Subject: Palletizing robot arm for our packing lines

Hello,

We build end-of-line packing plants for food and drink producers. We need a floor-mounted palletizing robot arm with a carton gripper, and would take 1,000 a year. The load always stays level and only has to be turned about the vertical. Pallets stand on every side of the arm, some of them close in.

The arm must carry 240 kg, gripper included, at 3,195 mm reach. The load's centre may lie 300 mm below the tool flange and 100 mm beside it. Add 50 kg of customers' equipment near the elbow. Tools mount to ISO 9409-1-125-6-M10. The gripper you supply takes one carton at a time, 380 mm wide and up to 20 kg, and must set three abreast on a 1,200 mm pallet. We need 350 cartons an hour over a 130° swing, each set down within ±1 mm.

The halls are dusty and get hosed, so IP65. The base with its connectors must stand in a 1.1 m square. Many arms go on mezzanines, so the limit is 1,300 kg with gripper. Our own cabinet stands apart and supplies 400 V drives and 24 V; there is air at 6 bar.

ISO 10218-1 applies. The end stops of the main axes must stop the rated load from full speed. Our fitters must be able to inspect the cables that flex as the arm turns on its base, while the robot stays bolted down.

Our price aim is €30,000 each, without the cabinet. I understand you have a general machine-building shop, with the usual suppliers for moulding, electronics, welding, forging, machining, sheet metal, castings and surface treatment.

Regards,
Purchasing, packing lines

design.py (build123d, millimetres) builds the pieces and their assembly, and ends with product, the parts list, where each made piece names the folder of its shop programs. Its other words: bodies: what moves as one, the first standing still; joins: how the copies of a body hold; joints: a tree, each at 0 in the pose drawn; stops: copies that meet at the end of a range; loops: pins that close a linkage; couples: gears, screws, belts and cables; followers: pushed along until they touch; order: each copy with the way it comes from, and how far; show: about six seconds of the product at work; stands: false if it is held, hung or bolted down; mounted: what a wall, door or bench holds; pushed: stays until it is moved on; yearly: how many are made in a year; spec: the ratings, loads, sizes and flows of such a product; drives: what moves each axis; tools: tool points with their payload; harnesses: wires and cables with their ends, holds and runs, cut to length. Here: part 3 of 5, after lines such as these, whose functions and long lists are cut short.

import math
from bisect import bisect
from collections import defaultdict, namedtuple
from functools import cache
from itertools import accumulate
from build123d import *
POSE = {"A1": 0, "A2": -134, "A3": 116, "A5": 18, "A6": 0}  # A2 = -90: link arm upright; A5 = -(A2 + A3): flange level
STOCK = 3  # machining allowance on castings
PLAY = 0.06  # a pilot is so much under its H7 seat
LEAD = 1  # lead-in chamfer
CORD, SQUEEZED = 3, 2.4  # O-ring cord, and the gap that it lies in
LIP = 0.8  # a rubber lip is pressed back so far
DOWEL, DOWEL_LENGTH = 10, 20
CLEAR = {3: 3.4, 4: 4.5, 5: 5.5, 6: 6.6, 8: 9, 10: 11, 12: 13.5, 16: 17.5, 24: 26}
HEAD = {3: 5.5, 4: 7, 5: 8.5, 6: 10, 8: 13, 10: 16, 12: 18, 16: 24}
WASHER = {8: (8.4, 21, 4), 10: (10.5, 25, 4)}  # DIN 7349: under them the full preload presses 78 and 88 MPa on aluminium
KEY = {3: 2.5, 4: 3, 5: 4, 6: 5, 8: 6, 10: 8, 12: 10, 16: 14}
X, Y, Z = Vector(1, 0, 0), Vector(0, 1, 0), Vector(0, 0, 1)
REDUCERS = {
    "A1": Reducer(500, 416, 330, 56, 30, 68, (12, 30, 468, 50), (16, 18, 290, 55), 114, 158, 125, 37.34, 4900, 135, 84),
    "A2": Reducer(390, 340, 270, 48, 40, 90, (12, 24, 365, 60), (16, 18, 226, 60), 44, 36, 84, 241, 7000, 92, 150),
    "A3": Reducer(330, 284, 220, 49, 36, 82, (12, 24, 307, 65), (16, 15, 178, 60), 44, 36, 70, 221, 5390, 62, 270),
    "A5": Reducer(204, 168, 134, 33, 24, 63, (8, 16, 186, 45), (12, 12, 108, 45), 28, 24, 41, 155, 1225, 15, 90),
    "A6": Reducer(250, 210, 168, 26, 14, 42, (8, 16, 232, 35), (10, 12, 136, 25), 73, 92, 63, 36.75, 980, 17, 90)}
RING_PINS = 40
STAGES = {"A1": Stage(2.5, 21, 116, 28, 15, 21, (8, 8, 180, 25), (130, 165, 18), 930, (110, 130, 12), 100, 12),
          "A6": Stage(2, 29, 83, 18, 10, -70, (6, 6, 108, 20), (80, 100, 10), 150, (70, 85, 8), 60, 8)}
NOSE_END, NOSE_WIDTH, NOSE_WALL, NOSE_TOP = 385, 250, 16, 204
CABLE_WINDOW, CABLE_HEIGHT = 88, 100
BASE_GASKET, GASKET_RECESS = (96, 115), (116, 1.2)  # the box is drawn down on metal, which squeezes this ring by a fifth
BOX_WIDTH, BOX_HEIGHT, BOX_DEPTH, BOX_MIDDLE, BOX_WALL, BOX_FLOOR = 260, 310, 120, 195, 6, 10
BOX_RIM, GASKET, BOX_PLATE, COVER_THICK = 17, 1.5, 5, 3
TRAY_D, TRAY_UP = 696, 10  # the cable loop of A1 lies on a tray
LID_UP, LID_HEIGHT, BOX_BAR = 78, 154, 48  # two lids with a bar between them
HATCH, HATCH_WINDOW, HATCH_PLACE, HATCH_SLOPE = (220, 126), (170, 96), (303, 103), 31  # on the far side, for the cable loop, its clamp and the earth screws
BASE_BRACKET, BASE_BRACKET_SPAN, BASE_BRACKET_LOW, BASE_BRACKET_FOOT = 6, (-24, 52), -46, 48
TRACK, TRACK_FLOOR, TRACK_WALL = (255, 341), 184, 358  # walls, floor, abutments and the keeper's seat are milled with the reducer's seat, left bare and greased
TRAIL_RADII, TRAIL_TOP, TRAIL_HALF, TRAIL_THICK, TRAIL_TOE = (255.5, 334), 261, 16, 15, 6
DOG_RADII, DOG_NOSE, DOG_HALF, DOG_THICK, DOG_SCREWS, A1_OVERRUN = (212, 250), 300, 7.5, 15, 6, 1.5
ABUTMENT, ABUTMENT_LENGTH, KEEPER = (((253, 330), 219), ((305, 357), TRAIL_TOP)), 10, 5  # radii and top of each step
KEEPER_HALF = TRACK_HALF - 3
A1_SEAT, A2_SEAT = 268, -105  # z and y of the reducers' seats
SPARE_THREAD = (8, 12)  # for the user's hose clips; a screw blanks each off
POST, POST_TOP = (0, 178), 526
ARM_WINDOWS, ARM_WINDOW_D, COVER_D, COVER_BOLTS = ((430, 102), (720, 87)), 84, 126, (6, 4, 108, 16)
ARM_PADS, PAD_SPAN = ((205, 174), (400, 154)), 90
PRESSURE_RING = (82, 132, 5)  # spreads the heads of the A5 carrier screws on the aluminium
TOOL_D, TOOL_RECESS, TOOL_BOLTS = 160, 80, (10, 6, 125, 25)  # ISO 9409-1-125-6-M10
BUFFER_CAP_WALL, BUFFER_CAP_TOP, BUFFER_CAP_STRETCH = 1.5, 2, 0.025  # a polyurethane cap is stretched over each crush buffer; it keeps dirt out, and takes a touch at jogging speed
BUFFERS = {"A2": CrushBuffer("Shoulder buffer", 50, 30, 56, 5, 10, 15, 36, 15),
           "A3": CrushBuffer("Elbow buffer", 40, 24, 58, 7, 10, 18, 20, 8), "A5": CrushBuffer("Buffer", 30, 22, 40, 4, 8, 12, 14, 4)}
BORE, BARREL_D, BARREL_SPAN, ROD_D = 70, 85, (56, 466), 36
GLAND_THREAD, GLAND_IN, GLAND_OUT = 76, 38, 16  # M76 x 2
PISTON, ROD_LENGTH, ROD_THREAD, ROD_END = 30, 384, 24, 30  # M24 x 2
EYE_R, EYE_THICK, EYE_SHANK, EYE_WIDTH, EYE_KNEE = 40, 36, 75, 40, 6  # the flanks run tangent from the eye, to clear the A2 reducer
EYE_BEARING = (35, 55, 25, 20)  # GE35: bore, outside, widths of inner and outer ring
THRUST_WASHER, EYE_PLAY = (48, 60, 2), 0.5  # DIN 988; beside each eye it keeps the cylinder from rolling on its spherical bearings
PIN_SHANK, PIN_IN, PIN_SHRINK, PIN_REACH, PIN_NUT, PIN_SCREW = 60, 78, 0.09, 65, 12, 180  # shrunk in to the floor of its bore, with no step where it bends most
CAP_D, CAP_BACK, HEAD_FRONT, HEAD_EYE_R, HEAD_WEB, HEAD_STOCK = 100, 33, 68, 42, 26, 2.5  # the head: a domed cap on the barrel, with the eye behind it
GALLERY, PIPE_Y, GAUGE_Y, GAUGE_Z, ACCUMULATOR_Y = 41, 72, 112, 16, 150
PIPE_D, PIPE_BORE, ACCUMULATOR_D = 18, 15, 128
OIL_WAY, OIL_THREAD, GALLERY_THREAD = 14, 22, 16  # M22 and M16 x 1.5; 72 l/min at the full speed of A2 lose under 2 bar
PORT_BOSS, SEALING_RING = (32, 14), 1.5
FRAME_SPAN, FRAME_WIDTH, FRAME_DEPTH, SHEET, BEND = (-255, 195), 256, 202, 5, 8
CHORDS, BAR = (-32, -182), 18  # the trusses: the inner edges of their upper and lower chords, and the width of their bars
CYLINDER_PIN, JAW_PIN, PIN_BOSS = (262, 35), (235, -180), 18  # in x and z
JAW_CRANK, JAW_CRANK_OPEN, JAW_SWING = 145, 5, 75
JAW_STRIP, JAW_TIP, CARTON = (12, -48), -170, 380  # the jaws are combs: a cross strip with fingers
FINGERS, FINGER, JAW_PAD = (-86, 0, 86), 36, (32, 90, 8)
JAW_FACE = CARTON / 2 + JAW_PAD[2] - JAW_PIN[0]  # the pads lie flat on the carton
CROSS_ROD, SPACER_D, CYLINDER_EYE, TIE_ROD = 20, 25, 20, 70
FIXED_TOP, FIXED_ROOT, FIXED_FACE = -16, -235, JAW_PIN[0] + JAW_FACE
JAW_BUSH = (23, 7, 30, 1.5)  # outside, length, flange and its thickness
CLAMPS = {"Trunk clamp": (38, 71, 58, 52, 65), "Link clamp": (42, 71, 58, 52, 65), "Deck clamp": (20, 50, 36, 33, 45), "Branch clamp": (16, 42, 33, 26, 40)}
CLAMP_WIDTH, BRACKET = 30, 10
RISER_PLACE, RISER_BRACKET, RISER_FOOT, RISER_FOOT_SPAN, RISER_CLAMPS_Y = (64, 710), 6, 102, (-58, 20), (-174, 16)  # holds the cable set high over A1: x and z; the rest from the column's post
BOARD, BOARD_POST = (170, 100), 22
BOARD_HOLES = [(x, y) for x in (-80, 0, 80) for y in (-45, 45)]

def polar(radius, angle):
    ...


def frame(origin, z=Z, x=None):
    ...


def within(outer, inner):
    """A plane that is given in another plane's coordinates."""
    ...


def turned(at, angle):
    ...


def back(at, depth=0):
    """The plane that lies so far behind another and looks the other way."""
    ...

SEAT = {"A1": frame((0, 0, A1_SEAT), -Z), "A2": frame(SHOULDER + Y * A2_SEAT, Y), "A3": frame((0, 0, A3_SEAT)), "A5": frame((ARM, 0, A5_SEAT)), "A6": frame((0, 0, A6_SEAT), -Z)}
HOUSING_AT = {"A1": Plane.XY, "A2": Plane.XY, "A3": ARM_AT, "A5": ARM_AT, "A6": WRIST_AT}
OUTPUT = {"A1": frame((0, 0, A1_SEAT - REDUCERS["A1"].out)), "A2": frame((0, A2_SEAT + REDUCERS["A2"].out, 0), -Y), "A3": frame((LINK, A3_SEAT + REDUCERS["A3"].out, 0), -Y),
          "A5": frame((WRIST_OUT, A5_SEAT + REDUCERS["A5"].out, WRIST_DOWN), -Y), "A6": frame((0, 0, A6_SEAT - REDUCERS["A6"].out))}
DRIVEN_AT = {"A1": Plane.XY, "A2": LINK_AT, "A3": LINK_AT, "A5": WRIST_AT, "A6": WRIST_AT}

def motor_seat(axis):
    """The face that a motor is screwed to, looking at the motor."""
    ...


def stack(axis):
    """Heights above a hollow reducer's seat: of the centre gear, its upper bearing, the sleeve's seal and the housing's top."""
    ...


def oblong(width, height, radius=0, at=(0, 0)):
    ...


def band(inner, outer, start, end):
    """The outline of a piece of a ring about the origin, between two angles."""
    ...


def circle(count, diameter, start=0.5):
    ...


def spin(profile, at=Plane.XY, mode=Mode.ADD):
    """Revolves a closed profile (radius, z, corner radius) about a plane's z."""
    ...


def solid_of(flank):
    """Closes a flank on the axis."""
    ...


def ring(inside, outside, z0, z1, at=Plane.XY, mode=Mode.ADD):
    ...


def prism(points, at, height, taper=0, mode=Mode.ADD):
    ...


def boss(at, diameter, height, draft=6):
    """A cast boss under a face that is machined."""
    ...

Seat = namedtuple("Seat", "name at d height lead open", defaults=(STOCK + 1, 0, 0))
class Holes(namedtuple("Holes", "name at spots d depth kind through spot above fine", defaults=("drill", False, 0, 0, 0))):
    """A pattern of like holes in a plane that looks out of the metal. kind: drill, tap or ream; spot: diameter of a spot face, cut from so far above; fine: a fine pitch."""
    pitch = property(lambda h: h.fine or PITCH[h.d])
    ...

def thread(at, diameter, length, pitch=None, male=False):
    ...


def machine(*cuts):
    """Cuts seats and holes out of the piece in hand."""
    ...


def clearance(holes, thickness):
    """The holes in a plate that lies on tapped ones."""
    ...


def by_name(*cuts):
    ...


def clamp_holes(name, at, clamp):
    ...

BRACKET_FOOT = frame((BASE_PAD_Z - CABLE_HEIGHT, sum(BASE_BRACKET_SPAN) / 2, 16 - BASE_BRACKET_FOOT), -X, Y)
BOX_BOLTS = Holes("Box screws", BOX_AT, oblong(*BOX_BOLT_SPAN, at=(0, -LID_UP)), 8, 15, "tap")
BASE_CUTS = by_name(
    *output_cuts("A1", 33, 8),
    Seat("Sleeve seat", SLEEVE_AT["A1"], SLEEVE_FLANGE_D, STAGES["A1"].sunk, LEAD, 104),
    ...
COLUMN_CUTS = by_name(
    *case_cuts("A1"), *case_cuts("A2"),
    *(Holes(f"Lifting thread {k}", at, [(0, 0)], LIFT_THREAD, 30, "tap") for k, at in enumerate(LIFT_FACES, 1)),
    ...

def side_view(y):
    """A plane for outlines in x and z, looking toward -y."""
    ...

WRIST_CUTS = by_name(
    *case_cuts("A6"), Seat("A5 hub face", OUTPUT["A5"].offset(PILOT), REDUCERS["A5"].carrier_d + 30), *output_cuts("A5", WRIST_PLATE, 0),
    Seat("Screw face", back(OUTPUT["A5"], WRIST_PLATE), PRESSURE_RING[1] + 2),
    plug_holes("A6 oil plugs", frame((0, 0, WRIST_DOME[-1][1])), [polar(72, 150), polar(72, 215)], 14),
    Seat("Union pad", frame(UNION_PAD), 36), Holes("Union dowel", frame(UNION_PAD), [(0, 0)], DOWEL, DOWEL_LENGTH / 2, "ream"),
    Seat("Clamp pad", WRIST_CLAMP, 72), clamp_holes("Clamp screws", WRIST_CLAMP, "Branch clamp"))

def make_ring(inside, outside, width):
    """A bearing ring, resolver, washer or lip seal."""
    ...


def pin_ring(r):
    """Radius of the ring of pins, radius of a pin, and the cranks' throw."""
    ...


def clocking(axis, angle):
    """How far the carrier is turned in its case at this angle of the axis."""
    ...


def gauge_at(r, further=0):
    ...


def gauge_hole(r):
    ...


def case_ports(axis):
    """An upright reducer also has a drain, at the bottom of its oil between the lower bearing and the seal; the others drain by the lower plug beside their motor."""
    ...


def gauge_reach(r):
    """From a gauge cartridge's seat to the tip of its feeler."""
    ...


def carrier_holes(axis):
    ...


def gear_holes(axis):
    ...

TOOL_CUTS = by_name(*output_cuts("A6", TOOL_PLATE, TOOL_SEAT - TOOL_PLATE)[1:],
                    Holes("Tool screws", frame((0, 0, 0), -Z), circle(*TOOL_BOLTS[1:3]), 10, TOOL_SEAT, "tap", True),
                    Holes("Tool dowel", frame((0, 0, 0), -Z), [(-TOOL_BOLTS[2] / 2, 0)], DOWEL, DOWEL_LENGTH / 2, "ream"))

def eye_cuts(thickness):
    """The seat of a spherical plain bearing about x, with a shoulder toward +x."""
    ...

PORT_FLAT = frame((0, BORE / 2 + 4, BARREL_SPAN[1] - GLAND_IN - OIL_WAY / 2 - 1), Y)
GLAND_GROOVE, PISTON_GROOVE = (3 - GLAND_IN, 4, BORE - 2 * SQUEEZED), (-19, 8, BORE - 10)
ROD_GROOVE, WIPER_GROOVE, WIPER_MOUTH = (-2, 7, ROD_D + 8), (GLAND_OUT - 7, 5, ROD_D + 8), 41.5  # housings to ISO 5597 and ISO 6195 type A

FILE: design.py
GLAND_OUTSIDE = [(BORE / 2 - 0.6, -GLAND_IN), (BORE / 2 - 0.05, 1 - GLAND_IN), (BORE / 2 - 0.05, -18), (GLAND_THREAD / 2 - 1.5, -18), (GLAND_THREAD / 2, -16.5), (GLAND_THREAD / 2, 0),
                 (BARREL_D / 2, 0), (BARREL_D / 2, GLAND_OUT - 2), (BARREL_D / 2 - 2, GLAND_OUT)]
GLAND_BORE = [(ROD_D / 2 + 1, -GLAND_IN), (ROD_D / 2, 2 - GLAND_IN), (ROD_D / 2, WIPER_GROOVE[0] + 1), (WIPER_MOUTH / 2, WIPER_GROOVE[0] + 1), (WIPER_MOUTH / 2, GLAND_OUT)]
GLAND_RELIEF = (-4, 4, GLAND_THREAD - 3)
GLAND_HOLES = Holes("Pin spanner", frame((0, 0, GLAND_OUT)), circle(2, 64, 0), 6, 8)


def groove(sizes, beyond):
    start, width, floor = sizes
    ring(*sorted((floor, beyond)), start, start + width, mode=Mode.SUBTRACT)


def make_gland():
    with BuildPart() as gland:
        spin(GLAND_OUTSIDE + GLAND_BORE[::-1])
        for sizes, beyond in ((GLAND_GROOVE, BARREL_D), (GLAND_RELIEF, BARREL_D), (ROD_GROOVE, 0), (WIPER_GROOVE, 0)):
            groove(sizes, beyond)
        machine(GLAND_HOLES)
    return gland.part


PISTON_OUTSIDE = [(BORE / 2 - 1, -PISTON), (BORE / 2 - 0.05, 2 - PISTON), (BORE / 2 - 0.05, -2), (BORE / 2 - 1, 0)]
ROD_RELIEFS = [(-4, 4, ROD_THREAD - 3), (ROD_LENGTH, 4, ROD_THREAD - 3)]
# An O-ring lies in the relief of the rod's thread, and seals in the piston's mouth
PISTON_MOUTH = [(ROD_RELIEFS[0][2] / 2 + SQUEEZED + more, z) for more, z in ((0.4, 0), (0, -0.8), (0, ROD_RELIEFS[0][0]))]
PISTON_HOLES = Holes("Pin spanner", frame((0, 0, -PISTON), -Z), circle(2, 46, 0), 6, 6)


def make_piston():
    with BuildPart() as piston:
        spin([*PISTON_OUTSIDE, *PISTON_MOUTH, (ROD_THREAD / 2, PISTON_MOUTH[-1][1]), (ROD_THREAD / 2, -PISTON)])
        groove(PISTON_GROOVE, BORE)
        machine(PISTON_HOLES)
    return piston.part


def make_piston_seal():
    return make_ring(PISTON_GROOVE[2], BORE + 1.6, PISTON_GROOVE[1] - 0.4)


def make_rod_seal():
    """A U-ring: its hollow faces the oil, whose pressure spreads both lips."""
    rod, floor, width = ROD_D / 2, ROD_GROOVE[2] / 2, ROD_GROOVE[1] - 0.7
    with BuildPart() as seal:
        spin([(rod - LIP, 0), (rod + 1, 0), (rod + 1.6, 3), (floor - 1.8, 3), (floor - 1.4, 0), (floor, 0), (floor, width), (rod - 0.4, width)])
    return seal.part


def make_rod_wiper():
    """Its lip stands out through the gland's mouth."""
    rod, (_, width, floor) = ROD_D / 2, WIPER_GROOVE
    with BuildPart() as wiper:
        spin([(rod + 0.5, 0), (floor / 2, 0), (floor / 2, width - 0.3), (WIPER_MOUTH / 2 - 0.3, width - 0.3), (rod + 0.6, width + 3), (rod - LIP, width + 3), (rod + 0.5, width - 1)])
    return wiper.part


ROD_GROUND = ROD_D - 0.1  # before its hard chrome


def rod_outside(diameter):
    end = [(ROD_THREAD / 2 - 1.5, -ROD_END), (ROD_THREAD / 2, 1.5 - ROD_END), (ROD_THREAD / 2, 0), (ROD_GROUND / 2 - 1, 0), (diameter / 2, 3 * (1 + (diameter - ROD_GROUND) / 2))]
    return end + [(r, ROD_LENGTH - z) for r, z in end[::-1]]


def make_piston_rod():
    with BuildPart() as rod:
        spin(solid_of(rod_outside(ROD_GROUND)))
        for sizes in ROD_RELIEFS:
            groove(sizes, ROD_D)
    return rod.part


EYE_CUTS = by_name(*eye_cuts(EYE_THICK), Holes("Rod", frame((0, 0, -EYE_SHANK), -Z), [(0, 0)], ROD_THREAD, ROD_END + 2, "tap", fine=2))
EYE_SIDE = [(-EYE_SHANK, -EYE_WIDTH / 2, 2), (-EYE_KNEE, -EYE_R, EYE_R), (EYE_R, -EYE_R, EYE_R - 0.5), (EYE_R, EYE_R, EYE_R - 0.5), (-EYE_KNEE, EYE_R, EYE_R), (-EYE_SHANK, EYE_WIDTH / 2, 2)]


def make_rod_eye():
    with BuildPart() as eye:
        prism(EYE_SIDE, frame((EYE_THICK / 2, 0, 0), -X, Z), EYE_THICK)
        machine(*EYE_CUTS.values())
    return eye.part


PIN_COLLAR, PIN_NECK = PIN_REACH - EYE_THICK / 2 - EYE_PLAY - THRUST_WASHER[2], THRUST_WASHER[0] - 1
PIN_SHOULDER = PIN_REACH - EYE_BEARING[2] / 2
PIN_END = PIN_REACH + EYE_BEARING[2] / 2 - 0.3
PIN_OUTSIDE = [(PIN_SHANK / 2 - 1, -PIN_IN), ((PIN_SHANK + PIN_SHRINK) / 2, 3 - PIN_IN), ((PIN_SHANK + PIN_SHRINK) / 2, PIN_COLLAR - 0.5),
               (PIN_SHANK / 2 - 0.5, PIN_COLLAR), (PIN_NECK / 2, PIN_COLLAR, 0.5), (PIN_NECK / 2, PIN_COLLAR + 4),
               (20, PIN_SHOULDER), (EYE_BEARING[0] / 2 - 0.01, PIN_SHOULDER, 0.6), (EYE_BEARING[0] / 2 - 0.01, PIN_END - 1), (EYE_BEARING[0] / 2 - 1, PIN_END)]


def make_pivot_pin():
    with BuildPart() as pin:
        spin([*PIN_OUTSIDE, (CLEAR[12] / 2, PIN_END), (CLEAR[12] / 2, -PIN_IN)])
    return pin.part


def hexagon(flats):
    return circle(6, flats / math.cos(math.radians(30)), 0)


PIN_NUT_FACE = [(x, y, 3) for x, y in hexagon(41)]
PIN_NUT_HOLE = Holes("Screw", frame((0, 0, PIN_NUT)), [(0, 0)], 12, PIN_NUT, "tap", True)


def make_plate(face, thickness, holes=(), windows=()):
    """A flat piece cut from sheet."""
    with BuildPart() as plate:
        prism(face, Plane.XY, thickness)
        for window in windows:
            prism(window, Plane.XY, thickness, mode=Mode.SUBTRACT)
        machine(*holes)
    return plate.part


def make_pin_nut():
    return make_plate(PIN_NUT_FACE, PIN_NUT, [PIN_NUT_HOLE])


# The straight fitting stands so far out of its port, the banjo's so far from its screw, and the pipe goes so far into each
FITTING, BANJO_REACH, PIPE_IN = 34, 44, 15
BANJO_SIDE, BANJO, STUD = 36, 2 * (PIPE_Y - PORT_FLAT.origin.Y - PORT_BOSS[1]), 12
PIPE_SPAN = (HEAD_FRONT + FITTING - PIPE_IN, PORT_FLAT.origin.Z - BANJO_REACH + PIPE_IN)


def make_oil_pipe():
    return make_ring(PIPE_BORE, PIPE_D, PIPE_SPAN[1] - PIPE_SPAN[0])


def pipe_socket(mouth, reach):
    ring(0, PIPE_D + 8, 0, reach - 2, mouth)
    prism(hexagon(32), mouth.offset(reach - 18), 18)
    spin(solid_of([(OIL_WAY / 2, 0), (OIL_WAY / 2, reach - PIPE_IN), (PIPE_D / 2, reach - PIPE_IN), (PIPE_D / 2, reach)]), mouth, Mode.SUBTRACT)


def make_straight_fitting():
    with BuildPart() as fitting:
        ring(OIL_WAY, OIL_THREAD, -STUD, 0)
        prism(hexagon(27), Plane.XY, 9)
        pipe_socket(Plane.XY, FITTING)
    return fitting.part


def make_banjo():
    with BuildPart() as banjo:
        prism(oblong(BANJO_SIDE, BANJO_SIDE, 5), Plane.XY, BANJO)
        pipe_socket(frame((0, 0, BANJO / 2), X), BANJO_REACH)
        ring(0, OIL_THREAD + 0.1, 0, BANJO, mode=Mode.SUBTRACT)
        ring(0, BANJO_SIDE - 6, 7, BANJO - 7, mode=Mode.SUBTRACT)
    return banjo.part


def make_banjo_screw():
    with BuildPart() as screw:
        add(make_threaded(OIL_THREAD, BANJO + STUD, 27, 9))
        ring(0, OIL_WAY, -BANJO - STUD, -10, mode=Mode.SUBTRACT)
        ring(0, OIL_WAY - 1, -OIL_THREAD, OIL_THREAD, frame((0, 0, -BANJO / 2), X), Mode.SUBTRACT)
    return screw.part


def make_sealing_ring(size):
    return make_ring(size + 0.4, size + 6, SEALING_RING)


def make_accumulator():
    radius = ACCUMULATOR_D / 2
    with BuildPart() as accumulator:
        spin(solid_of([(OIL_THREAD / 2, -STUD - 2), (OIL_THREAD / 2, 0), (15, 0), (15, 18), (radius, 18, 48), (radius, 142, 48), (15, 142), (15, 158, 3)]))
        prism(hexagon(32), Plane.XY, 14)
        ring(ACCUMULATOR_D - 4, ACCUMULATOR_D + 2, 77, 83)  # welded seam
        spin(solid_of([(OIL_WAY / 2, -STUD - 2), (OIL_WAY / 2, 23), (radius - 5, 23, 43), (radius - 5, 78)]), mode=Mode.SUBTRACT)  # oil side of the diaphragm
    return accumulator.part


def make_gauge():
    with BuildPart() as gauge:
        ring(0, 12, -10, 34)
        prism(hexagon(19), Plane.XY, 9)
        spin(solid_of([(31.5, -14, 4), (31.5, 16, 2), (28, 16), (28, 14)]), frame((0, 0, 60), X))
    return gauge.part


def make_threaded(diameter, depth, flats, head, cap_d=0, cap=0, bore=0):
    """A plug, valve or panel socket: a thread under a hexagon, and a round cap."""
    with BuildPart() as part:
        ring(0, diameter, -depth, 0)
        prism(hexagon(flats), Plane.XY, head)
        if cap:
            spin(solid_of([(cap_d / 2, head), (cap_d / 2, head + cap, 1)]))
        if bore:
            ring(0, bore, head + 2, head + cap, mode=Mode.SUBTRACT)
    return part.part


def make_eye_bearing(inner):
    bore, outside, long, short = EYE_BEARING
    with BuildPart() as race:
        if inner:
            spin([(bore / 2 + 0.6, -long / 2), (outside / 2, -long / 2), (outside / 2, long / 2), (bore / 2 + 0.6, long / 2), (bore / 2, long / 2 - 0.6), (bore / 2, 0.6 - long / 2)])
            Sphere(23.48, mode=Mode.INTERSECT)
        else:
            ring(bore, outside, -short / 2, short / 2)
            Sphere(23.52, mode=Mode.SUBTRACT)
    return race.part


# ================================================================ stops
TRAIL_FACE = [(TRAIL_RADII[0], TRACK_FLOOR, 2), (TRAIL_RADII[1] + TRAIL_TOE, TRACK_FLOOR, 2), (TRAIL_RADII[1] + TRAIL_TOE, NOSE_TOP - 1, 1), (TRAIL_RADII[1], NOSE_TOP - 1, 1),
              (TRAIL_RADII[1], TRAIL_TOP, 2), (TRAIL_RADII[0], TRAIL_TOP, 2)]
TRAIL_BLOCK = (69, 75)  # the bar that it is cut from
TRAIL_MIDDLE = Vector(TRAIL_RADII[0] + 1 + TRAIL_BLOCK[0] / 2, 0, (TRACK_FLOOR + TRAIL_TOP) / 2)
KEEPER_FACE = band(TRAIL_RADII[1] + 2, TRACK_WALL, -KEEPER_HALF, KEEPER_HALF)
KEEPER_HOLES = clearance(BASE_CUTS["Keeper screws"], KEEPER)._replace(at=frame((0, 0, KEEPER)))


def dog_face():
    """A piece of a ring, with a nose on +x whose flanks are radial."""
    (inner, outer), reach, root = DOG_RADII, 180 * DOG_SCREWS / REDUCERS["A1"].case_bolts[1], DOG_HALF + 3
    half = [(*polar(DOG_NOSE, DOG_HALF), 4), (*polar(outer / math.cos(math.radians(root - DOG_HALF)), DOG_HALF), 4), *band(inner, outer, root, reach)[:3]]
    return half + band(inner, outer, -reach, reach)[3:] + [(x, -y, *rest) for x, y, *rest in half[::-1]]


DOG_AT = frame((0, 0, A1_SEAT - REDUCERS["A1"].flange), -Z, -X)
DOG_HOLES = Holes("Screws", frame((0, 0, DOG_THICK)), sorted(circle(*REDUCERS["A1"].case_bolts[1:3]))[-DOG_SCREWS:], CLEAR[12], DOG_THICK, through=True)


def make_stop_dog():
    return make_plate(dog_face(), DOG_THICK, [DOG_HOLES])


def make_trailing_stop():
    """One of the two steel end plates; its toe runs under the keeper."""
    return make_plate(TRAIL_FACE, TRAIL_THICK)


def trail_half_length(x):
    """Of the block, so far outward of its middle."""
    return (TRAIL_MIDDLE.X + x) * math.tan(math.radians(TRAIL_HALF)) - TRAIL_THICK / math.cos(math.radians(TRAIL_HALF))


def make_trailing_buffer():
    width, height = TRAIL_BLOCK
    with BuildPart() as block:
        prism([(x, math.copysign(trail_half_length(x), y)) for x, y in oblong(width, 1)], frame((0, 0, -height / 2)), height)
    return block.part


def make_stop_keeper():
    return make_plate(KEEPER_FACE, KEEPER, [KEEPER_HOLES])


def crush_flanks(b):
    """A crush buffer's outside from foot to rim, and its inside from rim to floor."""
    inner, outer = b.bore / 2, b.d / 2
    return ([(outer - 0.5, 0), (outer, 0.5), (outer, b.length - LEAD), (outer - LEAD, b.length)],
            [(inner + 0.5, b.length), (inner, b.length - 0.5), (inner, b.floor, 1)])


def make_crush_buffer(b):
    (outside, inside), hole = crush_flanks(b), CLEAR[b.stud] / 2
    with BuildPart() as cup:
        spin([(hole, 0), *outside, *inside, (hole, b.floor)])
    return cup.part


def make_buffer_screw(b):
    return make_screw(b.stud, b.floor + b.depth)


def make_buffer_cap(b):
    """z = 0 lies on the buffer's rim. Its bore has the free size."""
    rim, bore, mouth = b.d / 2, b.d / 2 * (1 - BUFFER_CAP_STRETCH), BUFFER_CAP_TOP - b.cap
    with BuildPart() as cap:
        spin(solid_of([(rim + BUFFER_CAP_WALL, mouth), (rim + BUFFER_CAP_WALL, BUFFER_CAP_TOP, 3)]))
        spin(solid_of([(rim + 0.5, mouth), (bore, mouth + 2), (bore, 0)]), mode=Mode.SUBTRACT)
    return cap.part


# ================================================================ connector box: z points to the rear, y up
BOX_FACE = oblong(BOX_WIDTH, BOX_HEIGHT, 20)
BOX_MOUTH = oblong(BOX_WIDTH - 2 * (BOX_RIM + BOX_WALL), BOX_HEIGHT - 2 * (BOX_RIM + BOX_WALL), 14)
RIM_THICK = 10
SCREEN_CLAMP, SCREEN_POST = (144, 90, 10), 14
LID_FACE, LID_MOUTH = oblong(BOX_WIDTH, LID_HEIGHT, 20), oblong(2 * BOX_MOUTH[0][0], 2 * LID_UP - BOX_BAR, 14)
LID_SCREWS = [*oblong(BOX_WIDTH - 18, LID_HEIGHT - 50), (0, LID_HEIGHT / 2 - 9), (0, 9 - LID_HEIGHT / 2)]
BOX_CUTS = by_name(
    Seat("Cable window", frame((0, -LID_UP, BOX_FLOOR + 1), -Z), CABLE_WINDOW, BOX_FLOOR + 1, LEAD),
    clearance(BOX_BOLTS, 8)._replace(at=frame((0, 0, 8)), spot=WASHER[8][1] + 1, above=4),
    Holes("Rim screws", frame((0, 0, BOX_DEPTH)), [(x, side * (LID_UP + y)) for side in (1, -1) for x, y in LID_SCREWS[:-1]], 6, RIM_THICK, "tap", True),
    Holes("Bar screws", frame((0, 0, BOX_DEPTH)), [(0, side * (LID_UP + LID_SCREWS[-1][1])) for side in (1, -1)], 6, 12, "tap"),
    Holes("Screen clamp screws", frame((0, -LID_UP, SCREEN_POST)), circle(2, SCREEN_CLAMP[0] - 20, 0), 6, SCREEN_POST, "tap", True, 18, STOCK + 1),
    Holes("Board screws", frame((0, LID_UP, BOARD_POST)), BOARD_HOLES, 3, 8, "tap", spot=10, above=STOCK + 1))


BOX_TOP = frame((0, 0, BOX_DEPTH + STOCK), -Z)


def box_body():
    with BuildPart() as box:
        prism(oblong(BOX_WIDTH - 2 * BOX_RIM, BOX_HEIGHT - 2 * BOX_RIM, 20), BOX_TOP, BOX_DEPTH + 2 * STOCK, taper=1.5)
        prism(BOX_FACE, BOX_TOP, RIM_THICK + STOCK, taper=1.5)
    return box.part


def box_room():
    with BuildPart() as room:
        prism(BOX_MOUTH, BOX_TOP, BOX_DEPTH + STOCK - BOX_FLOOR, taper=1.5)
        fillet(room.edges().group_by(Axis.Z)[0], 3)
        with BuildPart(mode=Mode.SUBTRACT):
            prism(oblong(BOX_WIDTH, BOX_BAR), BOX_TOP, RIM_THICK + STOCK)
            prism(oblong(18, 38, 8), BOX_TOP, 20 + STOCK)
            for at in BOX_CUTS["Board screws"].planes():
                boss(at, 7, BOARD_POST - BOX_FLOOR + 1, draft=8)
            for at in BOX_CUTS["Screen clamp screws"].planes():
                boss(at, 15, SCREEN_POST - BOX_FLOOR + 1, draft=8)
    return room.part


def make_connector_box():
    with BuildPart() as box:
        add(box_body())
        add(box_room(), mode=Mode.SUBTRACT)
        split(bisect_by=Plane.XY, keep=Keep.TOP)
        split(bisect_by=Plane.XY.offset(BOX_DEPTH), keep=Keep.BOTTOM)
        machine(*BOX_CUTS.values())
    return box.part


PLATE_TOP = frame((0, 0, BOX_PLATE))
POWER_SPOT = (0, -16)
LID_HOLES = Holes("Plate screws", PLATE_TOP, LID_SCREWS, CLEAR[6], BOX_PLATE, through=True)
POWER_WINDOW = oblong(112, 36, 3, POWER_SPOT)  # for a size 24B bulkhead housing
PLATE_HOLES = by_name(
    LID_HOLES,
    Holes("Motor connector", PLATE_TOP, oblong(130, 32, at=POWER_SPOT), 4, BOX_PLATE, "tap", True),
    Holes("Data socket", PLATE_TOP, [(-80, 34)], 20, BOX_PLATE, "tap", True, fine=1.5),
    Holes("Signal socket", PLATE_TOP, [(-30, 34)], 16, BOX_PLATE, "tap", True, fine=1.5),
    Holes("Air coupling", PLATE_TOP, [(30, 34)], 16, BOX_PLATE, "tap", True, fine=1.5),
    Holes("Earth screw", PLATE_TOP, [(80, 34)], 6, BOX_PLATE, "tap", True))
BOX_GASKET_HOLES = LID_HOLES._replace(at=frame((0, 0, GASKET)))

# Where each cable passes the grommet in the box's floor, and its diameter
CABLE_WAYS = {"A1 module": (-27, -8, 14), "A2 module": (-14, -24, 14), "A3 module": (6, -26, 14), "A5 module": (22, -20, 8.6), "A6 module": (31, -7, 8.6),
              "A1 input": (-22, 24, 5.2), "A2 input": (-11, 30, 5.2), "A3 input": (0, 32, 5.2), "A5 input": (11, 30, 5.2), "A6 input": (22, 24, 5.2),
              "air in": (10, 10, 5.8), "signals in": (-10, 6, 4.6), "plate earth": (31, 9, 4)}


def make_screen_clamp():
    """Closes round the bared braid of each screened cable, and bonds it to two bare posts of the box; hose and plain leads only pass."""
    length, width, thickness = SCREEN_CLAMP
    ways = [Holes("Cable", frame((0, 0, thickness)), [(x, y)], d if end[:2] in POSE else d + 3, thickness, through=True) for end, (x, y, d) in CABLE_WAYS.items()]
    return make_plate(oblong(length, width, 30), thickness, [*ways, through("Screws", BOX_CUTS["Screen clamp screws"].spots, 6, thickness)])


def make_interface_plate():
    return make_plate(LID_FACE, BOX_PLATE, PLATE_HOLES.values(), [POWER_WINDOW])


def make_board_cover():
    return make_plate(LID_FACE, BOX_PLATE, [LID_HOLES])


def make_box_gasket():
    return make_plate(LID_FACE, GASKET, [BOX_GASKET_HOLES], [LID_MOUTH])


def make_base_gasket():
    return make_ring(*BASE_GASKET, GASKET)


MODULE_PITCH, MODULE_DEPTH = 20, 16


def make_motor_connector():
    """Bulkhead housing with a six-pole module for each motor."""
    with BuildPart() as connector:
        prism(oblong(140, 43, 4), Plane.XY, 4)
        prism(oblong(118, 43, 6), Plane.XY, 29)
        prism(oblong(108, 34, 3), frame((0, 0, 14)), 15, mode=Mode.SUBTRACT)
        for k in range(-2, 3):
            prism(oblong(MODULE_PITCH - 1, 30, 1, (k * MODULE_PITCH, 0)), frame((0, 0, -MODULE_DEPTH)), MODULE_DEPTH + 22)
        machine(Holes("Screws", frame((0, 0, 4)), oblong(130, 32), CLEAR[4], 4, through=True))
    return connector.part


BOARD_THICK = 1.6


def make_resolver_board():
    return make_plate(oblong(*BOARD), BOARD_THICK, [Holes("Screws", frame((0, 0, BOARD_THICK)), BOARD_HOLES, 3.2, BOARD_THICK, through=True)])


# ================================================================ covers and cable holders
def disc(diameter):
    return oblong(diameter, diameter, diameter / 2)


def through(name, spots, size, thickness):
    return Holes(name, frame((0, 0, thickness)), spots, CLEAR[size], thickness, through=True)


PRESSURE_HOLES = through("Screws", WRIST_CUTS["A5 carrier screws"].spots, REDUCERS["A5"].out_bolts[0], PRESSURE_RING[2])


def make_pressure_ring():
    inside, outside, thickness = PRESSURE_RING
    return make_plate(disc(outside), thickness, [PRESSURE_HOLES], [disc(inside)])


COVER_HOLES = through("Screws", circle(*COVER_BOLTS[1:3]), 6, COVER_THICK)


def make_forearm_cover():
    return make_plate(disc(COVER_D), COVER_THICK, [COVER_HOLES])


TRAY_HOLES = [through("Screws", BASE_CUTS["Tray screws"].spots, 6, COVER_THICK), through("Drain", [(0, 0)], 10, COVER_THICK)]


def make_cable_tray():
    return make_plate(disc(TRAY_D), COVER_THICK, TRAY_HOLES)


HATCH_COVER, HATCH_HOLES = oblong(*HATCH, 16), through("Screws", BASE_CUTS["Hatch screws"].spots, 6, COVER_THICK)


def make_hatch_cover():
    return make_plate(HATCH_COVER, COVER_THICK, [HATCH_HOLES])


BASE_BRACKET_HOLES = by_name(clamp_holes("Clamp screws", Plane.XY, "Trunk clamp")._replace(depth=BASE_BRACKET, through=True),
                             Holes("Earth screws", Plane.XY, [(x, BASE_BRACKET_SPAN[1] - 14) for x in (32, -32)], 6, BASE_BRACKET, "tap", True),
                             clearance(BASE_CUTS["Bracket screws"]._replace(at=BRACKET_FOOT), BASE_BRACKET))


def make_base_bracket():
    """An angle that hangs from the base's ceiling; x points up."""
    top, t = BRACKET_FOOT.origin.X, BASE_BRACKET
    with BuildPart() as bracket:
        prism([(BASE_BRACKET_LOW, 0), (top, 0, BEND + t), (top, -BASE_BRACKET_FOOT), (top - t, -BASE_BRACKET_FOOT), (top - t, -t, BEND), (BASE_BRACKET_LOW, -t)],
              side_view(BASE_BRACKET_SPAN[1]), BASE_BRACKET_SPAN[1] - BASE_BRACKET_SPAN[0])
        machine(*BASE_BRACKET_HOLES.values())
    return bracket.part


def make_cover_gasket():
    return make_plate(disc(COVER_D), GASKET, [COVER_HOLES], [disc(ARM_WINDOW_D + 4)])


LOOP_CLAMP = frame((-125, 127, BRACKET), Z, Y)
COLUMN_BRACKET = [(-44, -62, 10), (44, -62, 10), (44, 20, 10), (-52, 20, 20), (-102, 72, 20), (-102, 170, 10), (-148, 170, 10), (-148, 45, 20)]
COLUMN_BRACKET_HOLES = [through("Post screws", COLUMN_CUTS["Bracket screws"].spots, 8, BRACKET), clamp_holes("Clamp screws", LOOP_CLAMP, "Link clamp")._replace(depth=BRACKET, through=True)]
RISER_HEIGHT = RISER_PLACE[1] - POST_TOP - BRACKET
RISER_CLAMPS = {"riser": frame((0, RISER_CLAMPS_Y[0], -RISER_BRACKET), -Z, Y), "trunk": frame((0, RISER_CLAMPS_Y[1], 0), Z, Y)}
RISER_HOLES = [through("Post screws", COLUMN_CUTS["Bracket screws"].spots, 8, RISER_BRACKET)._replace(at=frame((RISER_HEIGHT - RISER_BRACKET, 0, POST[0] - RISER_PLACE[0]), -X, Z)),
               *(clamp_holes(f"Screws of the {place} clamp", at, "Trunk clamp")._replace(depth=RISER_BRACKET, through=True) for place, at in RISER_CLAMPS.items())]
ELBOW_CLAMP = frame((325, 0, 0), -Z)
ELBOW_BRACKET = [(-66, -24, 10), (368, -22, 10), (368, 22, 10), (-66, 24, 10)]
ELBOW_BRACKET_HOLES = [through("Pad screws", circle(2, PAD_SPAN, 0), 12, BRACKET), clamp_holes("Clamp screws", ELBOW_CLAMP, "Link clamp")._replace(depth=BRACKET, through=True)]


def make_column_bracket():
    return make_plate(COLUMN_BRACKET, BRACKET, COLUMN_BRACKET_HOLES)


def riser_face(end):
    """The riser bracket's outline, with its foot running on to this x."""
    (near, far), edge, reach = RISER_FOOT_SPAN, CLAMP_WIDTH / 2 + 3, CLAMPS["Trunk clamp"][1] / 2 + 1.5
    inner, outer, knee = RISER_CLAMPS_Y[0] - reach, RISER_CLAMPS_Y[1] + reach, RISER_HEIGHT - 40
    return [(-edge, inner, 6), (edge, inner, 6), (knee, near, 10), (end, near), (end, far), (knee, far, 10), (edge, outer, 6), (-edge, outer, 6)]


def make_riser_bracket():
    """An angle that stands on the column bracket; x points down."""
    low, t = RISER_HEIGHT, RISER_BRACKET
    with BuildPart() as bracket:
        prism([(-CLAMP_WIDTH, 0), (low, 0, BEND + t), (low, -RISER_FOOT), (low - t, -RISER_FOOT), (low - t, -t, BEND), (-CLAMP_WIDTH, -t)], side_view(250), 500)
        prism(riser_face(low + t), frame((0, 0, -RISER_FOOT - t)), RISER_FOOT + 2 * t, mode=Mode.INTERSECT)
        machine(*RISER_HOLES)
    return bracket.part


def make_elbow_bracket():
    return make_plate(ELBOW_BRACKET, BRACKET, ELBOW_BRACKET_HOLES)


def make_clamp(name):
    bore, length, height, apart, _ = CLAMPS[name]
    with BuildPart() as clamp:
        prism(oblong(length, CLAMP_WIDTH, 6), Plane.XY, height)
        ring(0, bore, -CLAMP_WIDTH, CLAMP_WIDTH, frame((0, 0, height / 2), Y), Mode.SUBTRACT)
        machine(through("Screws", circle(2, apart, 0), 6, height - 2)._replace(spot=11, above=2))
    return clamp.part


def make_rubber_plug(diameter, ways=()):
    """A blanking plug or, with ways (x, y, diameter) through it, a grommet."""
    r = diameter / 2
    with BuildPart() as plug:
        spin(solid_of([(r - 0.5, -10), (r + LIP, -8), (r, -5), (r, 0), (r + 4, 0), (r + 4, 4, 2)]))
        machine(*(Holes("Cable", frame((0, 0, 4)), [(x, y)], d, 14, through=True) for x, y, d in ways))
    return plug.part


# ================================================================ gripper for cartons 380 wide and of up to 20 kg
def channel(width, depth):
    """Section of a bent U whose back lies on y = 0 and whose legs point to -y."""
    outer, inner = width / 2, width / 2 - SHEET
    return [(outer, -depth), (outer, 0, BEND + SHEET), (-outer, 0, BEND + SHEET), (-outer, -depth), (-inner, -depth), (-inner, -SHEET, BEND), (inner, -SHEET, BEND), (inner, -depth)]


def mirrored(points):
    return [(-x, *rest) for x, *rest in points[::-1]]


def comb(root, tip):
    """The lower edge of a jaw, from right to left."""
    return [corner for x in FINGERS[::-1] for corner in ((x + FINGER / 2, root, 8), (x + FINGER / 2, tip, 8), (x - FINGER / 2, tip, 8), (x - FINGER / 2, root, 8))][1:-1]


BEND_END = -SHEET - BEND
# A leg of the frame, from the rear end of its bend: a horn rises to the cylinder's pin, and a post runs down from it to the jaw's hinge
FRAME_SIDE = [(FRAME_SPAN[1], BEND_END - 8, 2), (FRAME_SPAN[1] + 14, BEND_END - 8, 6), (CYLINDER_PIN[0] - 11, CYLINDER_PIN[1] + PIN_BOSS, PIN_BOSS - 1),
              (CYLINDER_PIN[0] + PIN_BOSS + 3, CYLINDER_PIN[1] + PIN_BOSS, PIN_BOSS - 1), (JAW_PIN[0] + PIN_BOSS - 2, -FRAME_DEPTH, PIN_BOSS), (FRAME_SPAN[0], -FRAME_DEPTH, PIN_BOSS)]
UPPER, LOWER = CHORDS
FRAME_TRUSS = [[(12, UPPER, 6), (100 - BAR / 2, UPPER, 5), (12, LOWER + 2 * BAR, 5)], [(12, LOWER, 5), (190 - BAR / 2, LOWER, 5), (100, UPPER - BAR, 5)]]
FRAME_WINDOWS = [*FRAME_TRUSS, *map(mirrored, FRAME_TRUSS), [(112, UPPER - 8, 5), (247, UPPER - 8, 6), (231, LOWER + 26, 10), (188, LOWER + 26, 10)],
                 mirrored([(100 + BAR / 2, UPPER, 5), (218, UPPER, 6), (218, LOWER + 12, 8), (196, LOWER + 12, 8)])]
BACK_WINDOWS = [oblong(length, FRAME_WIDTH - 70, 16, (x, 0)) for x, length in ((135, 70), (-165, 130))]
FIXED_SCREWS = [(JAW_PIN[0], z) for z in (FIXED_TOP - 22, JAW_PIN[1])]
FRAME_RODS = [(0, -TIE_ROD), CYLINDER_PIN, JAW_PIN, *mirrored(FIXED_SCREWS)]
VALVE_SIZE, VALVE_HOLES, VALVE_UP = (96, 72, 44), [(x, (LOWER - FRAME_DEPTH) / 2) for x in (-34, 34)], 28
FRAME_BACK_HOLES = [through("Flange screws", circle(*TOOL_BOLTS[1:3]), 10, SHEET), Holes("Passage", frame((0, 0, SHEET)), [(0, 0)], TOOL_RECESS, SHEET, through=True),
                    Holes("Dowel", frame((0, 0, SHEET)), TOOL_CUTS["Tool dowel"].spots, DOWEL + 0.3, SHEET, through=True)]


def across(name, spots, diameter, width):
    return Holes(name, side_view(-width / 2), spots, diameter, width, through=True)


def make_gripper_frame():
    with BuildPart() as gripper:
        prism(channel(FRAME_WIDTH, 2 - BEND_END), frame((FRAME_SPAN[0], 0, 0), X), FRAME_SPAN[1] - FRAME_SPAN[0])
        for y in (FRAME_WIDTH / 2, SHEET - FRAME_WIDTH / 2):
            prism([*((x, BEND_END) for x in FRAME_SPAN), *FRAME_SIDE], side_view(y), SHEET)
        for window in FRAME_WINDOWS:
            prism(window, side_view(FRAME_WIDTH / 2), FRAME_WIDTH, mode=Mode.SUBTRACT)
        for window in BACK_WINDOWS:
            prism(window, Plane.XY, -SHEET, mode=Mode.SUBTRACT)
        machine(across("Screws", FRAME_RODS, CLEAR[8], FRAME_WIDTH), across("Valve screws", VALVE_HOLES, CLEAR[6], FRAME_WIDTH), *(holes._replace(at=Plane.XY) for holes in FRAME_BACK_HOLES))
    return gripper.part


JAW_WIDTH = FRAME_WIDTH - 2 * (SHEET + JAW_BUSH[3]) - 1
JAW_EYE = polar(JAW_CRANK, JAW_CRANK_OPEN - JAW_SWING)
JAW_EAR = [(JAW_FACE + 16, JAW_STRIP[0]), (-8, 22, 20), (16, 22, 20), *((*tuple(Vector(JAW_CRANK + 14, y).rotate(Axis.Z, JAW_CRANK_OPEN - JAW_SWING))[:2], 12) for y in (13, -13)), (-2, JAW_STRIP[1], 10)]
JAW_COMB = [(FINGERS[-1] + FINGER / 2, JAW_STRIP[1]), *comb(JAW_STRIP[1], JAW_TIP), (FINGERS[0] - FINGER / 2, JAW_STRIP[1])]
JAW_HINGES = [Holes("Bush", frame(Y * (side * JAW_WIDTH / 2), Y * side), [(0, 0)], JAW_BUSH[0], SHEET, "ream", True) for side in (1, -1)]


def make_jaw():
    """Drawn as it lies on the carton: it hangs from its hinge on the y axis, and grips toward -x."""
    with BuildPart() as jaw:
        prism(channel(JAW_WIDTH, 2 - BEND_END), frame((JAW_FACE, 0, JAW_STRIP[1]), Z, Y), JAW_STRIP[0] - JAW_STRIP[1])
        for y in (JAW_WIDTH / 2, SHEET - JAW_WIDTH / 2):
            prism([*((JAW_FACE - BEND_END, z) for z in JAW_STRIP[::-1]), *JAW_EAR], side_view(y), SHEET)
        prism([(JAW_COMB[0][0], 0), *JAW_COMB, (JAW_COMB[-1][0], 0)], frame((JAW_FACE, 0, 0), X), SHEET)
        machine(*JAW_HINGES, across("Screws", [JAW_EYE], CLEAR[8], JAW_WIDTH))
    return jaw.part


FIXED_SPAN, FIXED_TIP = FRAME_WIDTH - 2 * SHEET, JAW_TIP + JAW_PIN[1]
FIXED_EAR = [(-FRAME_SPAN[0], FIXED_TOP, 10), (-FRAME_SPAN[0], -FRAME_DEPTH, PIN_BOSS)]
FIXED_COMB = [(JAW_COMB[0][0], -FRAME_DEPTH), *comb(FIXED_ROOT, FIXED_TIP), (JAW_COMB[-1][0], -FRAME_DEPTH)]
FIXED_WINDOW = oblong(FIXED_SPAN - 70, 125, 16, (0, -105))


def make_fixed_jaw():
    """It grips toward -x. Its ears are bolted between the frame's legs, above the cartons"""
    with BuildPart() as jaw:
        prism(channel(FIXED_SPAN, 80), frame((FIXED_FACE, 0, -FRAME_DEPTH), Z, Y), FRAME_DEPTH + FIXED_TOP)
        prism([(FIXED_FACE, FIXED_TOP), *FIXED_EAR, (FIXED_FACE, -FRAME_DEPTH)], side_view(FIXED_SPAN / 2), FIXED_SPAN, mode=Mode.INTERSECT)
        prism(FIXED_COMB, frame((FIXED_FACE, 0, 0), X), SHEET)
        prism(FIXED_WINDOW, frame((FIXED_FACE, 0, 0), X), SHEET, mode=Mode.SUBTRACT)
        machine(across("Screws", FIXED_SCREWS, CLEAR[8], FIXED_SPAN))
    return jaw.part


def make_jaw_bush():
    outside, length, flange_d, flange = JAW_BUSH
    with BuildPart() as bush:
        ring(CROSS_ROD + 0.1, outside + 0.08, flange - length, 0)
        ring(CROSS_ROD + 0.1, flange_d, 0, flange)
    return bush.part


JAW_PAD_FACE = oblong(*JAW_PAD[:2], 6)


def make_jaw_pad():
    return make_plate(JAW_PAD_FACE, JAW_PAD[2])


ROD_LENGTHS = {"Frame": FRAME_WIDTH - 2 * SHEET, "Jaw": JAW_WIDTH - 2 * SHEET}


def rod_holes(kind):
    return [Holes("Screw", frame(Z * (side * ROD_LENGTHS[kind] / 2), Z * side), [(0, 0)], 8, 19, "tap") for side in (1, -1)]


def cross_rod_outside(kind):
    half = ROD_LENGTHS[kind] / 2
    return [(CROSS_ROD / 2 - 0.5, -half), (CROSS_ROD / 2, 0.5 - half), (CROSS_ROD / 2, half - 0.5), (CROSS_ROD / 2 - 0.5, half)]


def make_cross_rod(kind):
    with BuildPart() as rod:
        spin(solid_of(cross_rod_outside(kind)))
        machine(*rod_holes(kind))
    return rod.part


def spacer_length(kind):
    return (ROD_LENGTHS[kind] - CYLINDER_EYE) / 2 - 0.5


def make_spacer(kind):
    return make_ring(CROSS_ROD + 1, SPACER_D, spacer_length(kind))


AIR_BODY, AIR_SIDE, AIR_COVER, AIR_BORE, AIR_ROD, AIR_CAP, AIR_PISTON, AIR_TIES = (22, 198), 75, 22, 63, 16, 16, 16, 56.5  # the tie rods' ends pass the jaw's hinge rod by 3
AIR_PORTS = (AIR_BODY[0] + AIR_COVER / 2, AIR_BODY[1] - AIR_COVER / 2)
AIR_STROKE = 125  # the jaw could close 20 further than the carton lets it, so the air sets the grip: 620 N
AIR_WAY = Vector(*JAW_PIN) + Vector(*polar(JAW_CRANK, JAW_CRANK_OPEN)) - Vector(*CYLINDER_PIN)
AIR_LENGTH = AIR_WAY.length
GRIP_STROKE = (Vector(*JAW_PIN) + Vector(*JAW_EYE) - Vector(*CYLINDER_PIN)).length - AIR_LENGTH


def air_eye(z, toward):
    side = frame((CYLINDER_EYE / 2, 0, z), -X, Z)
    prism([(-18 * toward, -19, 16), (26 * toward, -14), (26 * toward, 14), (-18 * toward, 19, 16)], side, CYLINDER_EYE)
    ring(0, CROSS_ROD + 0.1, 0, CYLINDER_EYE, side, Mode.SUBTRACT)


def make_air_cylinder():
    """A round barrel between two square covers, drawn together by four tie rods."""
    start, end = AIR_BODY
    with BuildPart() as cylinder:
        ring(0, AIR_BORE + 5, start, end)
        for z in (start, end - AIR_COVER):
            prism(oblong(AIR_SIDE, AIR_SIDE, 8), frame((0, 0, z)), AIR_COVER)
        with Locations((0, 0, (start + end) / 2)), GridLocations(AIR_TIES, AIR_TIES, 2, 2):
            Cylinder(4, end - start + 6)
        air_eye(0, 1)
        ring(0, AIR_BORE, start + AIR_CAP, start + AIR_CAP + AIR_PISTON + AIR_STROKE, mode=Mode.SUBTRACT)
        ring(0, AIR_ROD + PLAY, start + AIR_CAP, end, mode=Mode.SUBTRACT)
    return cylinder.part


def make_air_piston():
    start = AIR_BODY[0] + AIR_CAP
    with BuildPart() as piston:
        ring(0, AIR_BORE - 0.1, start, start + AIR_PISTON)
        ring(0, AIR_ROD, start, AIR_LENGTH - 24)
        air_eye(AIR_LENGTH, -1)
    return piston.part


VALVE_TAPS = Holes("Screws", frame((0, 0, 0), -Z), [(x, VALVE_UP) for x, _ in VALVE_HOLES], 6, 13, "tap")


def make_valve():
    length, height, depth = VALVE_SIZE
    with BuildPart() as valve:
        prism(oblong(length, height, 3), Plane.XY, depth)
        prism(oblong(22, 26, 3, (26, height / 2 + 10)), frame((0, 0, 8)), 28)  # solenoid
        machine(VALVE_TAPS)
    return valve.part


# ================================================================ standard parts
@cache
def make_screw(size, length):
    with BuildPart() as screw:
        spin(solid_of([(size / 2 - 0.6, -length), (size / 2, 0.6 - length), (size / 2, 0), (HEAD[size] / 2, 0), (HEAD[size] / 2, 0.9 * size), (0.44 * HEAD[size], size)]))
        prism(hexagon(KEY[size]), frame((0, 0, 0.45 * size)), size, mode=Mode.SUBTRACT)
    return screw.part


def make_nut(size):
    flats, height = {6: (10, 5.2), 8: (13, 6.8)}[size]
    return make_plate(hexagon(flats), height, [Holes("Thread", frame((0, 0, height)), [(0, 0)], size, height, "tap", True)])


def make_dowel():
    with BuildPart() as dowel:
        spin(solid_of([(DOWEL / 2 - 1, 0), (DOWEL / 2, 1), (DOWEL / 2, DOWEL_LENGTH - 1), (DOWEL / 2 - 1, DOWEL_LENGTH)]))
    return dowel.part


def make_o_ring(bore):
    with BuildPart() as cord:
        Torus((bore + CORD) / 2, CORD / 2)
    return cord.part


def make_lip_seal(bore, outside, width):
    with BuildPart() as seal:
        spin([(bore / 2 + 0.5, 0), (outside / 2, 0), (outside / 2, width), (bore / 2 + 0.5, width), (bore / 2 - LIP, width / 4)])
        ring(bore + 4, outside - 4, 0, width - 2, mode=Mode.SUBTRACT)
    return seal.part


# ================================================================ where each copy sits, and in what order it goes in
PLACES, BODIES, BOUGHT, JOINS = defaultdict(list), defaultdict(list), {}, []
ORANGE, BLACK, IVORY = "#e8590c paint", "#1b1b1d paint", "#e9e6da plastic"
HOUSING = {"A1": "column", "A2": "column", "A3": "forearm", "A5": "forearm", "A6": "wrist"}
DRIVEN = {"A1": "base", "A2": "link arm", "A3": "link arm", "A5": "wrist", "A6": "flange"}
CASTING = {"base": "Base-1", "column": "Rotating column-1", "link arm": "Link arm-1", "forearm": "Forearm-1", "wrist": "Swing frame-1", "flange": "Tool flange-1"}
MOTOR_TURN = {"A1": (0, 50), "A2": (0, 0), "A3": (0, 0), "A5": (90, -45), "A6": (0, 50)}  # of each motor on its seat, and of its sockets on the motor
SOCKETS, CLAMPED, EARTHS = {}, {}, {}


def put(name, body, *planes):
    first = len(PLACES[name]) + 1
    PLACES[name] += [at.location for at in planes]
    names = [f"{name}-{first + k}" for k in range(len(planes))]
    BODIES[body] += names
    return names


def buy(name, what, body, *planes, **more):
    BOUGHT[name] = {"bought": what, **more}
    return put(name, body, *planes)


def step(names, way=Z, travel=40):
    return {"put": names, "from": way, "travel": travel}


def group(name, steps, way, travel, *onward):
    """Steps that are done aside, and the one that brings the whole in; onward: further moves on its way out."""
    return [{"group": name, "steps": steps}, {"put": [f"@{name}"], "path": [way * travel, *onward]} if onward else step([f"@{name}"], way, travel)]


def joined(names, other, how="press"):
    JOINS.extend([name, other, how] for name in names)
    return names


def spots(at, holes, lift=0):
    return [within(at, plane) for plane in holes.planes(lift)]


def screws(size, length, body, planes):
    """Grade 10.9 with threadlocker, tightened to 30 N m (M8, 22 kN), 60 (M10, 35 kN), 100 (M12, 50 kN) and 250 (M16, 95 kN).
    The M6 of covers, clamps and valve take 4 N m (3.5 kN); earth screws go in dry."""
    return step(buy(f"Screw M{size}x{length}", f"ISO4762 M{size}x{length}", body, *planes), planes[0].z_dir, length + 2)


def washers(size, body, planes):
    return step(buy(f"Washer M{size}", f"heavy washer DIN 7349 for M{size}", body, *planes, finish="zinc steel", grams={8: 9, 10: 13}[size]), planes[0].z_dir, 20)


def on_washers(size, length, body, planes):
    """Screws whose heads would sink into aluminium."""
    return [washers(size, body, planes), screws(size, length, body, [at.offset(WASHER[size][2]) for at in planes])]


def screwed(name, what, body, planes, size, depth, pitch=None, finish="zinc steel", **more):
    """Bought parts with a threaded stud, one to a step."""
    return [step(buy(name, what, body, at, finish=finish, threads=[thread(Plane.XY, size, depth, pitch, True)], **more), at.z_dir, depth + 1) for at in planes]


def o_ring(bore, body, at):
    return {"put": buy(f"O-ring {bore:.0f}", f"ORING {bore:.0f}x{CORD}", body, at), "in_place": "opened"}


def dowel(body, at):
    return step(joined(buy("Dowel", f"ISO2338 {DOWEL}x{DOWEL_LENGTH}", body, at.offset(-DOWEL_LENGTH / 2)), CASTING[body]), at.z_dir, DOWEL_LENGTH)


def rubber_plug(name, what, body, at, holder):
    return step(joined(buy(name, what, body, at, finish="black rubber", material="rubber EPDM"), holder), at.z_dir, 20)


def earth_screws(body, at, cuts):
    """Puts the screws in, and notes each with its place for the wire that ends under it."""
    planes = spots(at, cuts["Earth screws"])
    fitted = screws(6, 12, body, planes)
    EARTHS[body] = list(zip(fitted["put"], planes))
    return fitted


def oil_plugs(body, planes):
    return screwed("Oil plug", "taper screw plug DIN 909 M10x1", body, planes, 10, 8, 1, grams=12)


def blanking_screws(body, at, cuts):
    return screwed("Blanking screw", "hexagon screw ISO 4017 M{}x{}".format(*SPARE_THREAD), body, spots(at, cuts["Spare threads"]), *SPARE_THREAD, grams=10)


def crush_buffer(axis, body, at):
    """Its short screw bears on soft metal, so it takes only 12 N m (M10) or 6 N m (M8), and is kept by thread lock."""
    b = BUFFERS[axis]
    cup, length = put(b.name, body, at), b.floor + b.depth
    screw = buy(f"{b.name} screw, thread lock", f"ISO4762 M{b.stud}x{length}", body, at.offset(b.floor))
    cap = buy(f"{b.name} cap", f"push-on tube cap {b.d} x {b.cap}, polyurethane", body, at.offset(b.length), material="rubber PU", finish=IVORY, grams=b.grams)
    return [step(cup, at.z_dir, 10), step(screw, at.z_dir, b.length + b.depth), step(joined(cap, *cup), at.z_dir, b.cap)]


def clamp(place):
    name, body, at = HOLDERS[place]
    bore, _, height, apart, length = CLAMPS[name]
    CLAMPED[place], = buy(name, f"split conduit clamp DIN 3015, {bore} mm, with cover plate", body, at, finish="black plastic", grams=2 * bore)
    return [step([CLAMPED[place]], at.z_dir, 10), screws(6, length, body, spots(at, through(name, circle(2, apart, 0), 6, height - 2)))]


def seat_of(axis):
    return within(HOUSING_AT[axis], SEAT[axis])


def motor_of(axis):
    return back(within(HOUSING_AT[axis], motor_seat(axis)))


def carrier_of(axis):
    """The carrier is clocked to the link that it drives."""
    return back(within(DRIVEN_AT[axis], OUTPUT[axis]), -REDUCERS[axis].out)


def reducer_part(axis, name, share, body, *planes, finish="steel", **more):
    r = REDUCERS[axis]
    what = f"{'hollow ' * (axis in STAGES)}cycloidal reducer {r.ratio}:1, {r.rated} N m, with main bearings, oil filled"
    return buy(f"{axis} {name}", what, body, *planes, finish=finish, grams=round(1000 * r.kg * share), **more)

def fit_reducer(axis):
    r, at, turning, housing, driven = REDUCERS[axis], seat_of(axis), carrier_of(axis), HOUSING[axis], DRIVEN[axis]
    (low, high), throw, (size, count, bolt_circle, length) = r.discs, pin_ring(r)[2], r.case_bolts
    phase = -RING_PINS * clocking(axis, POSE[axis])
    unit = [*reducer_part(axis, "reducer case", 0.26, housing, at, finish=BLACK if axis in STAGES else ORANGE, threads=[each for hole in case_ports(axis).values() for each in hole.threads()]),
            *reducer_part(axis, "main bearing", 0.035, housing, at.offset(low - r.race), at.offset(high)),
            *reducer_part(axis, "output seal", 0.002, housing, at.offset(r.seal[0]), finish="#5a3a28 rubber", material="rubber FKM"),
            *reducer_part(axis, "carrier", 0.43, driven, turning, threads=carrier_holes(axis).threads()),
            *reducer_part(axis, "cycloid disc", 0.07, driven, *(turned(within(turning, frame((*polar(throw, phase + half), z + 0.2))), half) for half, z in ((0, low), (180, (low + high) / 2)))),
            *reducer_part(axis, "crankshaft", 0.014 if axis in STAGES else 0.03, driven, *(turned(within(turning, frame(spot)), phase) for spot in circle(3, 2 * r.crank_r, 0)))]
    steps = [o_ring(r.body_d - 2 * CORD, housing, at.offset(-r.spigot - SQUEEZED / 2))]
    if axis in STAGES:
        stage, (gear, bearing, *_), body = STAGES[axis], stack(axis), f"{axis} centre gear"
        up, what = turned(back(at), stage.angle), "thin-section ball bearing {} x {} x {}".format(*stage.bearing)
        shaft = reducer_part(axis, "input shaft", 0.035, body, up, threads=gear_holes(axis).threads())
        unit += reducer_part(axis, "input bearing", 0.007, driven, at.offset(-r.spigot))
        rings = [buy(f"{axis} bearing {which} ring", what, on, up.offset(bearing), finish="steel", grams=round(share * stage.bearing_grams)) for which, on, share in (("outer", housing, 0.62), ("inner", body, 0.38))]
        # the input shaft comes loose with its reducer, and gets its gear and bearing on the bench
        geared = [step(shaft), step(put(body, body, up.offset(gear)), up.z_dir, 60), screws(stage.bolts[0], stage.bolts[3], body, spots(up, gear_holes(axis), stage.web)),
                  step(rings[0] + joined(rings[1], *shaft), up.z_dir, 30)]
        aside = [step(unit), *group(f"{axis} input shaft", geared, up.z_dir, 60),
                 *screwed("Drain plug", "magnetic drain plug DIN 908 M8x1 with captive seal", housing, [within(at, case_ports(axis)["Drain plug"].at)], 8, 4.5, 1, grams=5)]
        steps += group(f"{axis} reducer", aside, at.z_dir, 160)
    else:
        steps.append(step(unit, at.z_dir, 180))
    plain = circle(count, bolt_circle)
    if axis == "A1":
        plain = sorted(plain)[DOG_SCREWS:]
        steps += [step(put("Stop dog", housing, DOG_AT), at.z_dir), screws(size, length + DOG_THICK, housing, spots(DOG_AT, DOG_HOLES))]
    return [*steps, screws(size, length, housing, spots(at, through("Case", plain, size, r.flange))),
            *screwed(f"{axis} gauge cartridge", f"mastering gauge cartridge M6 with cap, feeler {gauge_reach(r):.0f} long with 3 of travel", housing, [within(at, gauge_at(r))],
                     6, gauge_hole(r).depth - 1, grams=15)]
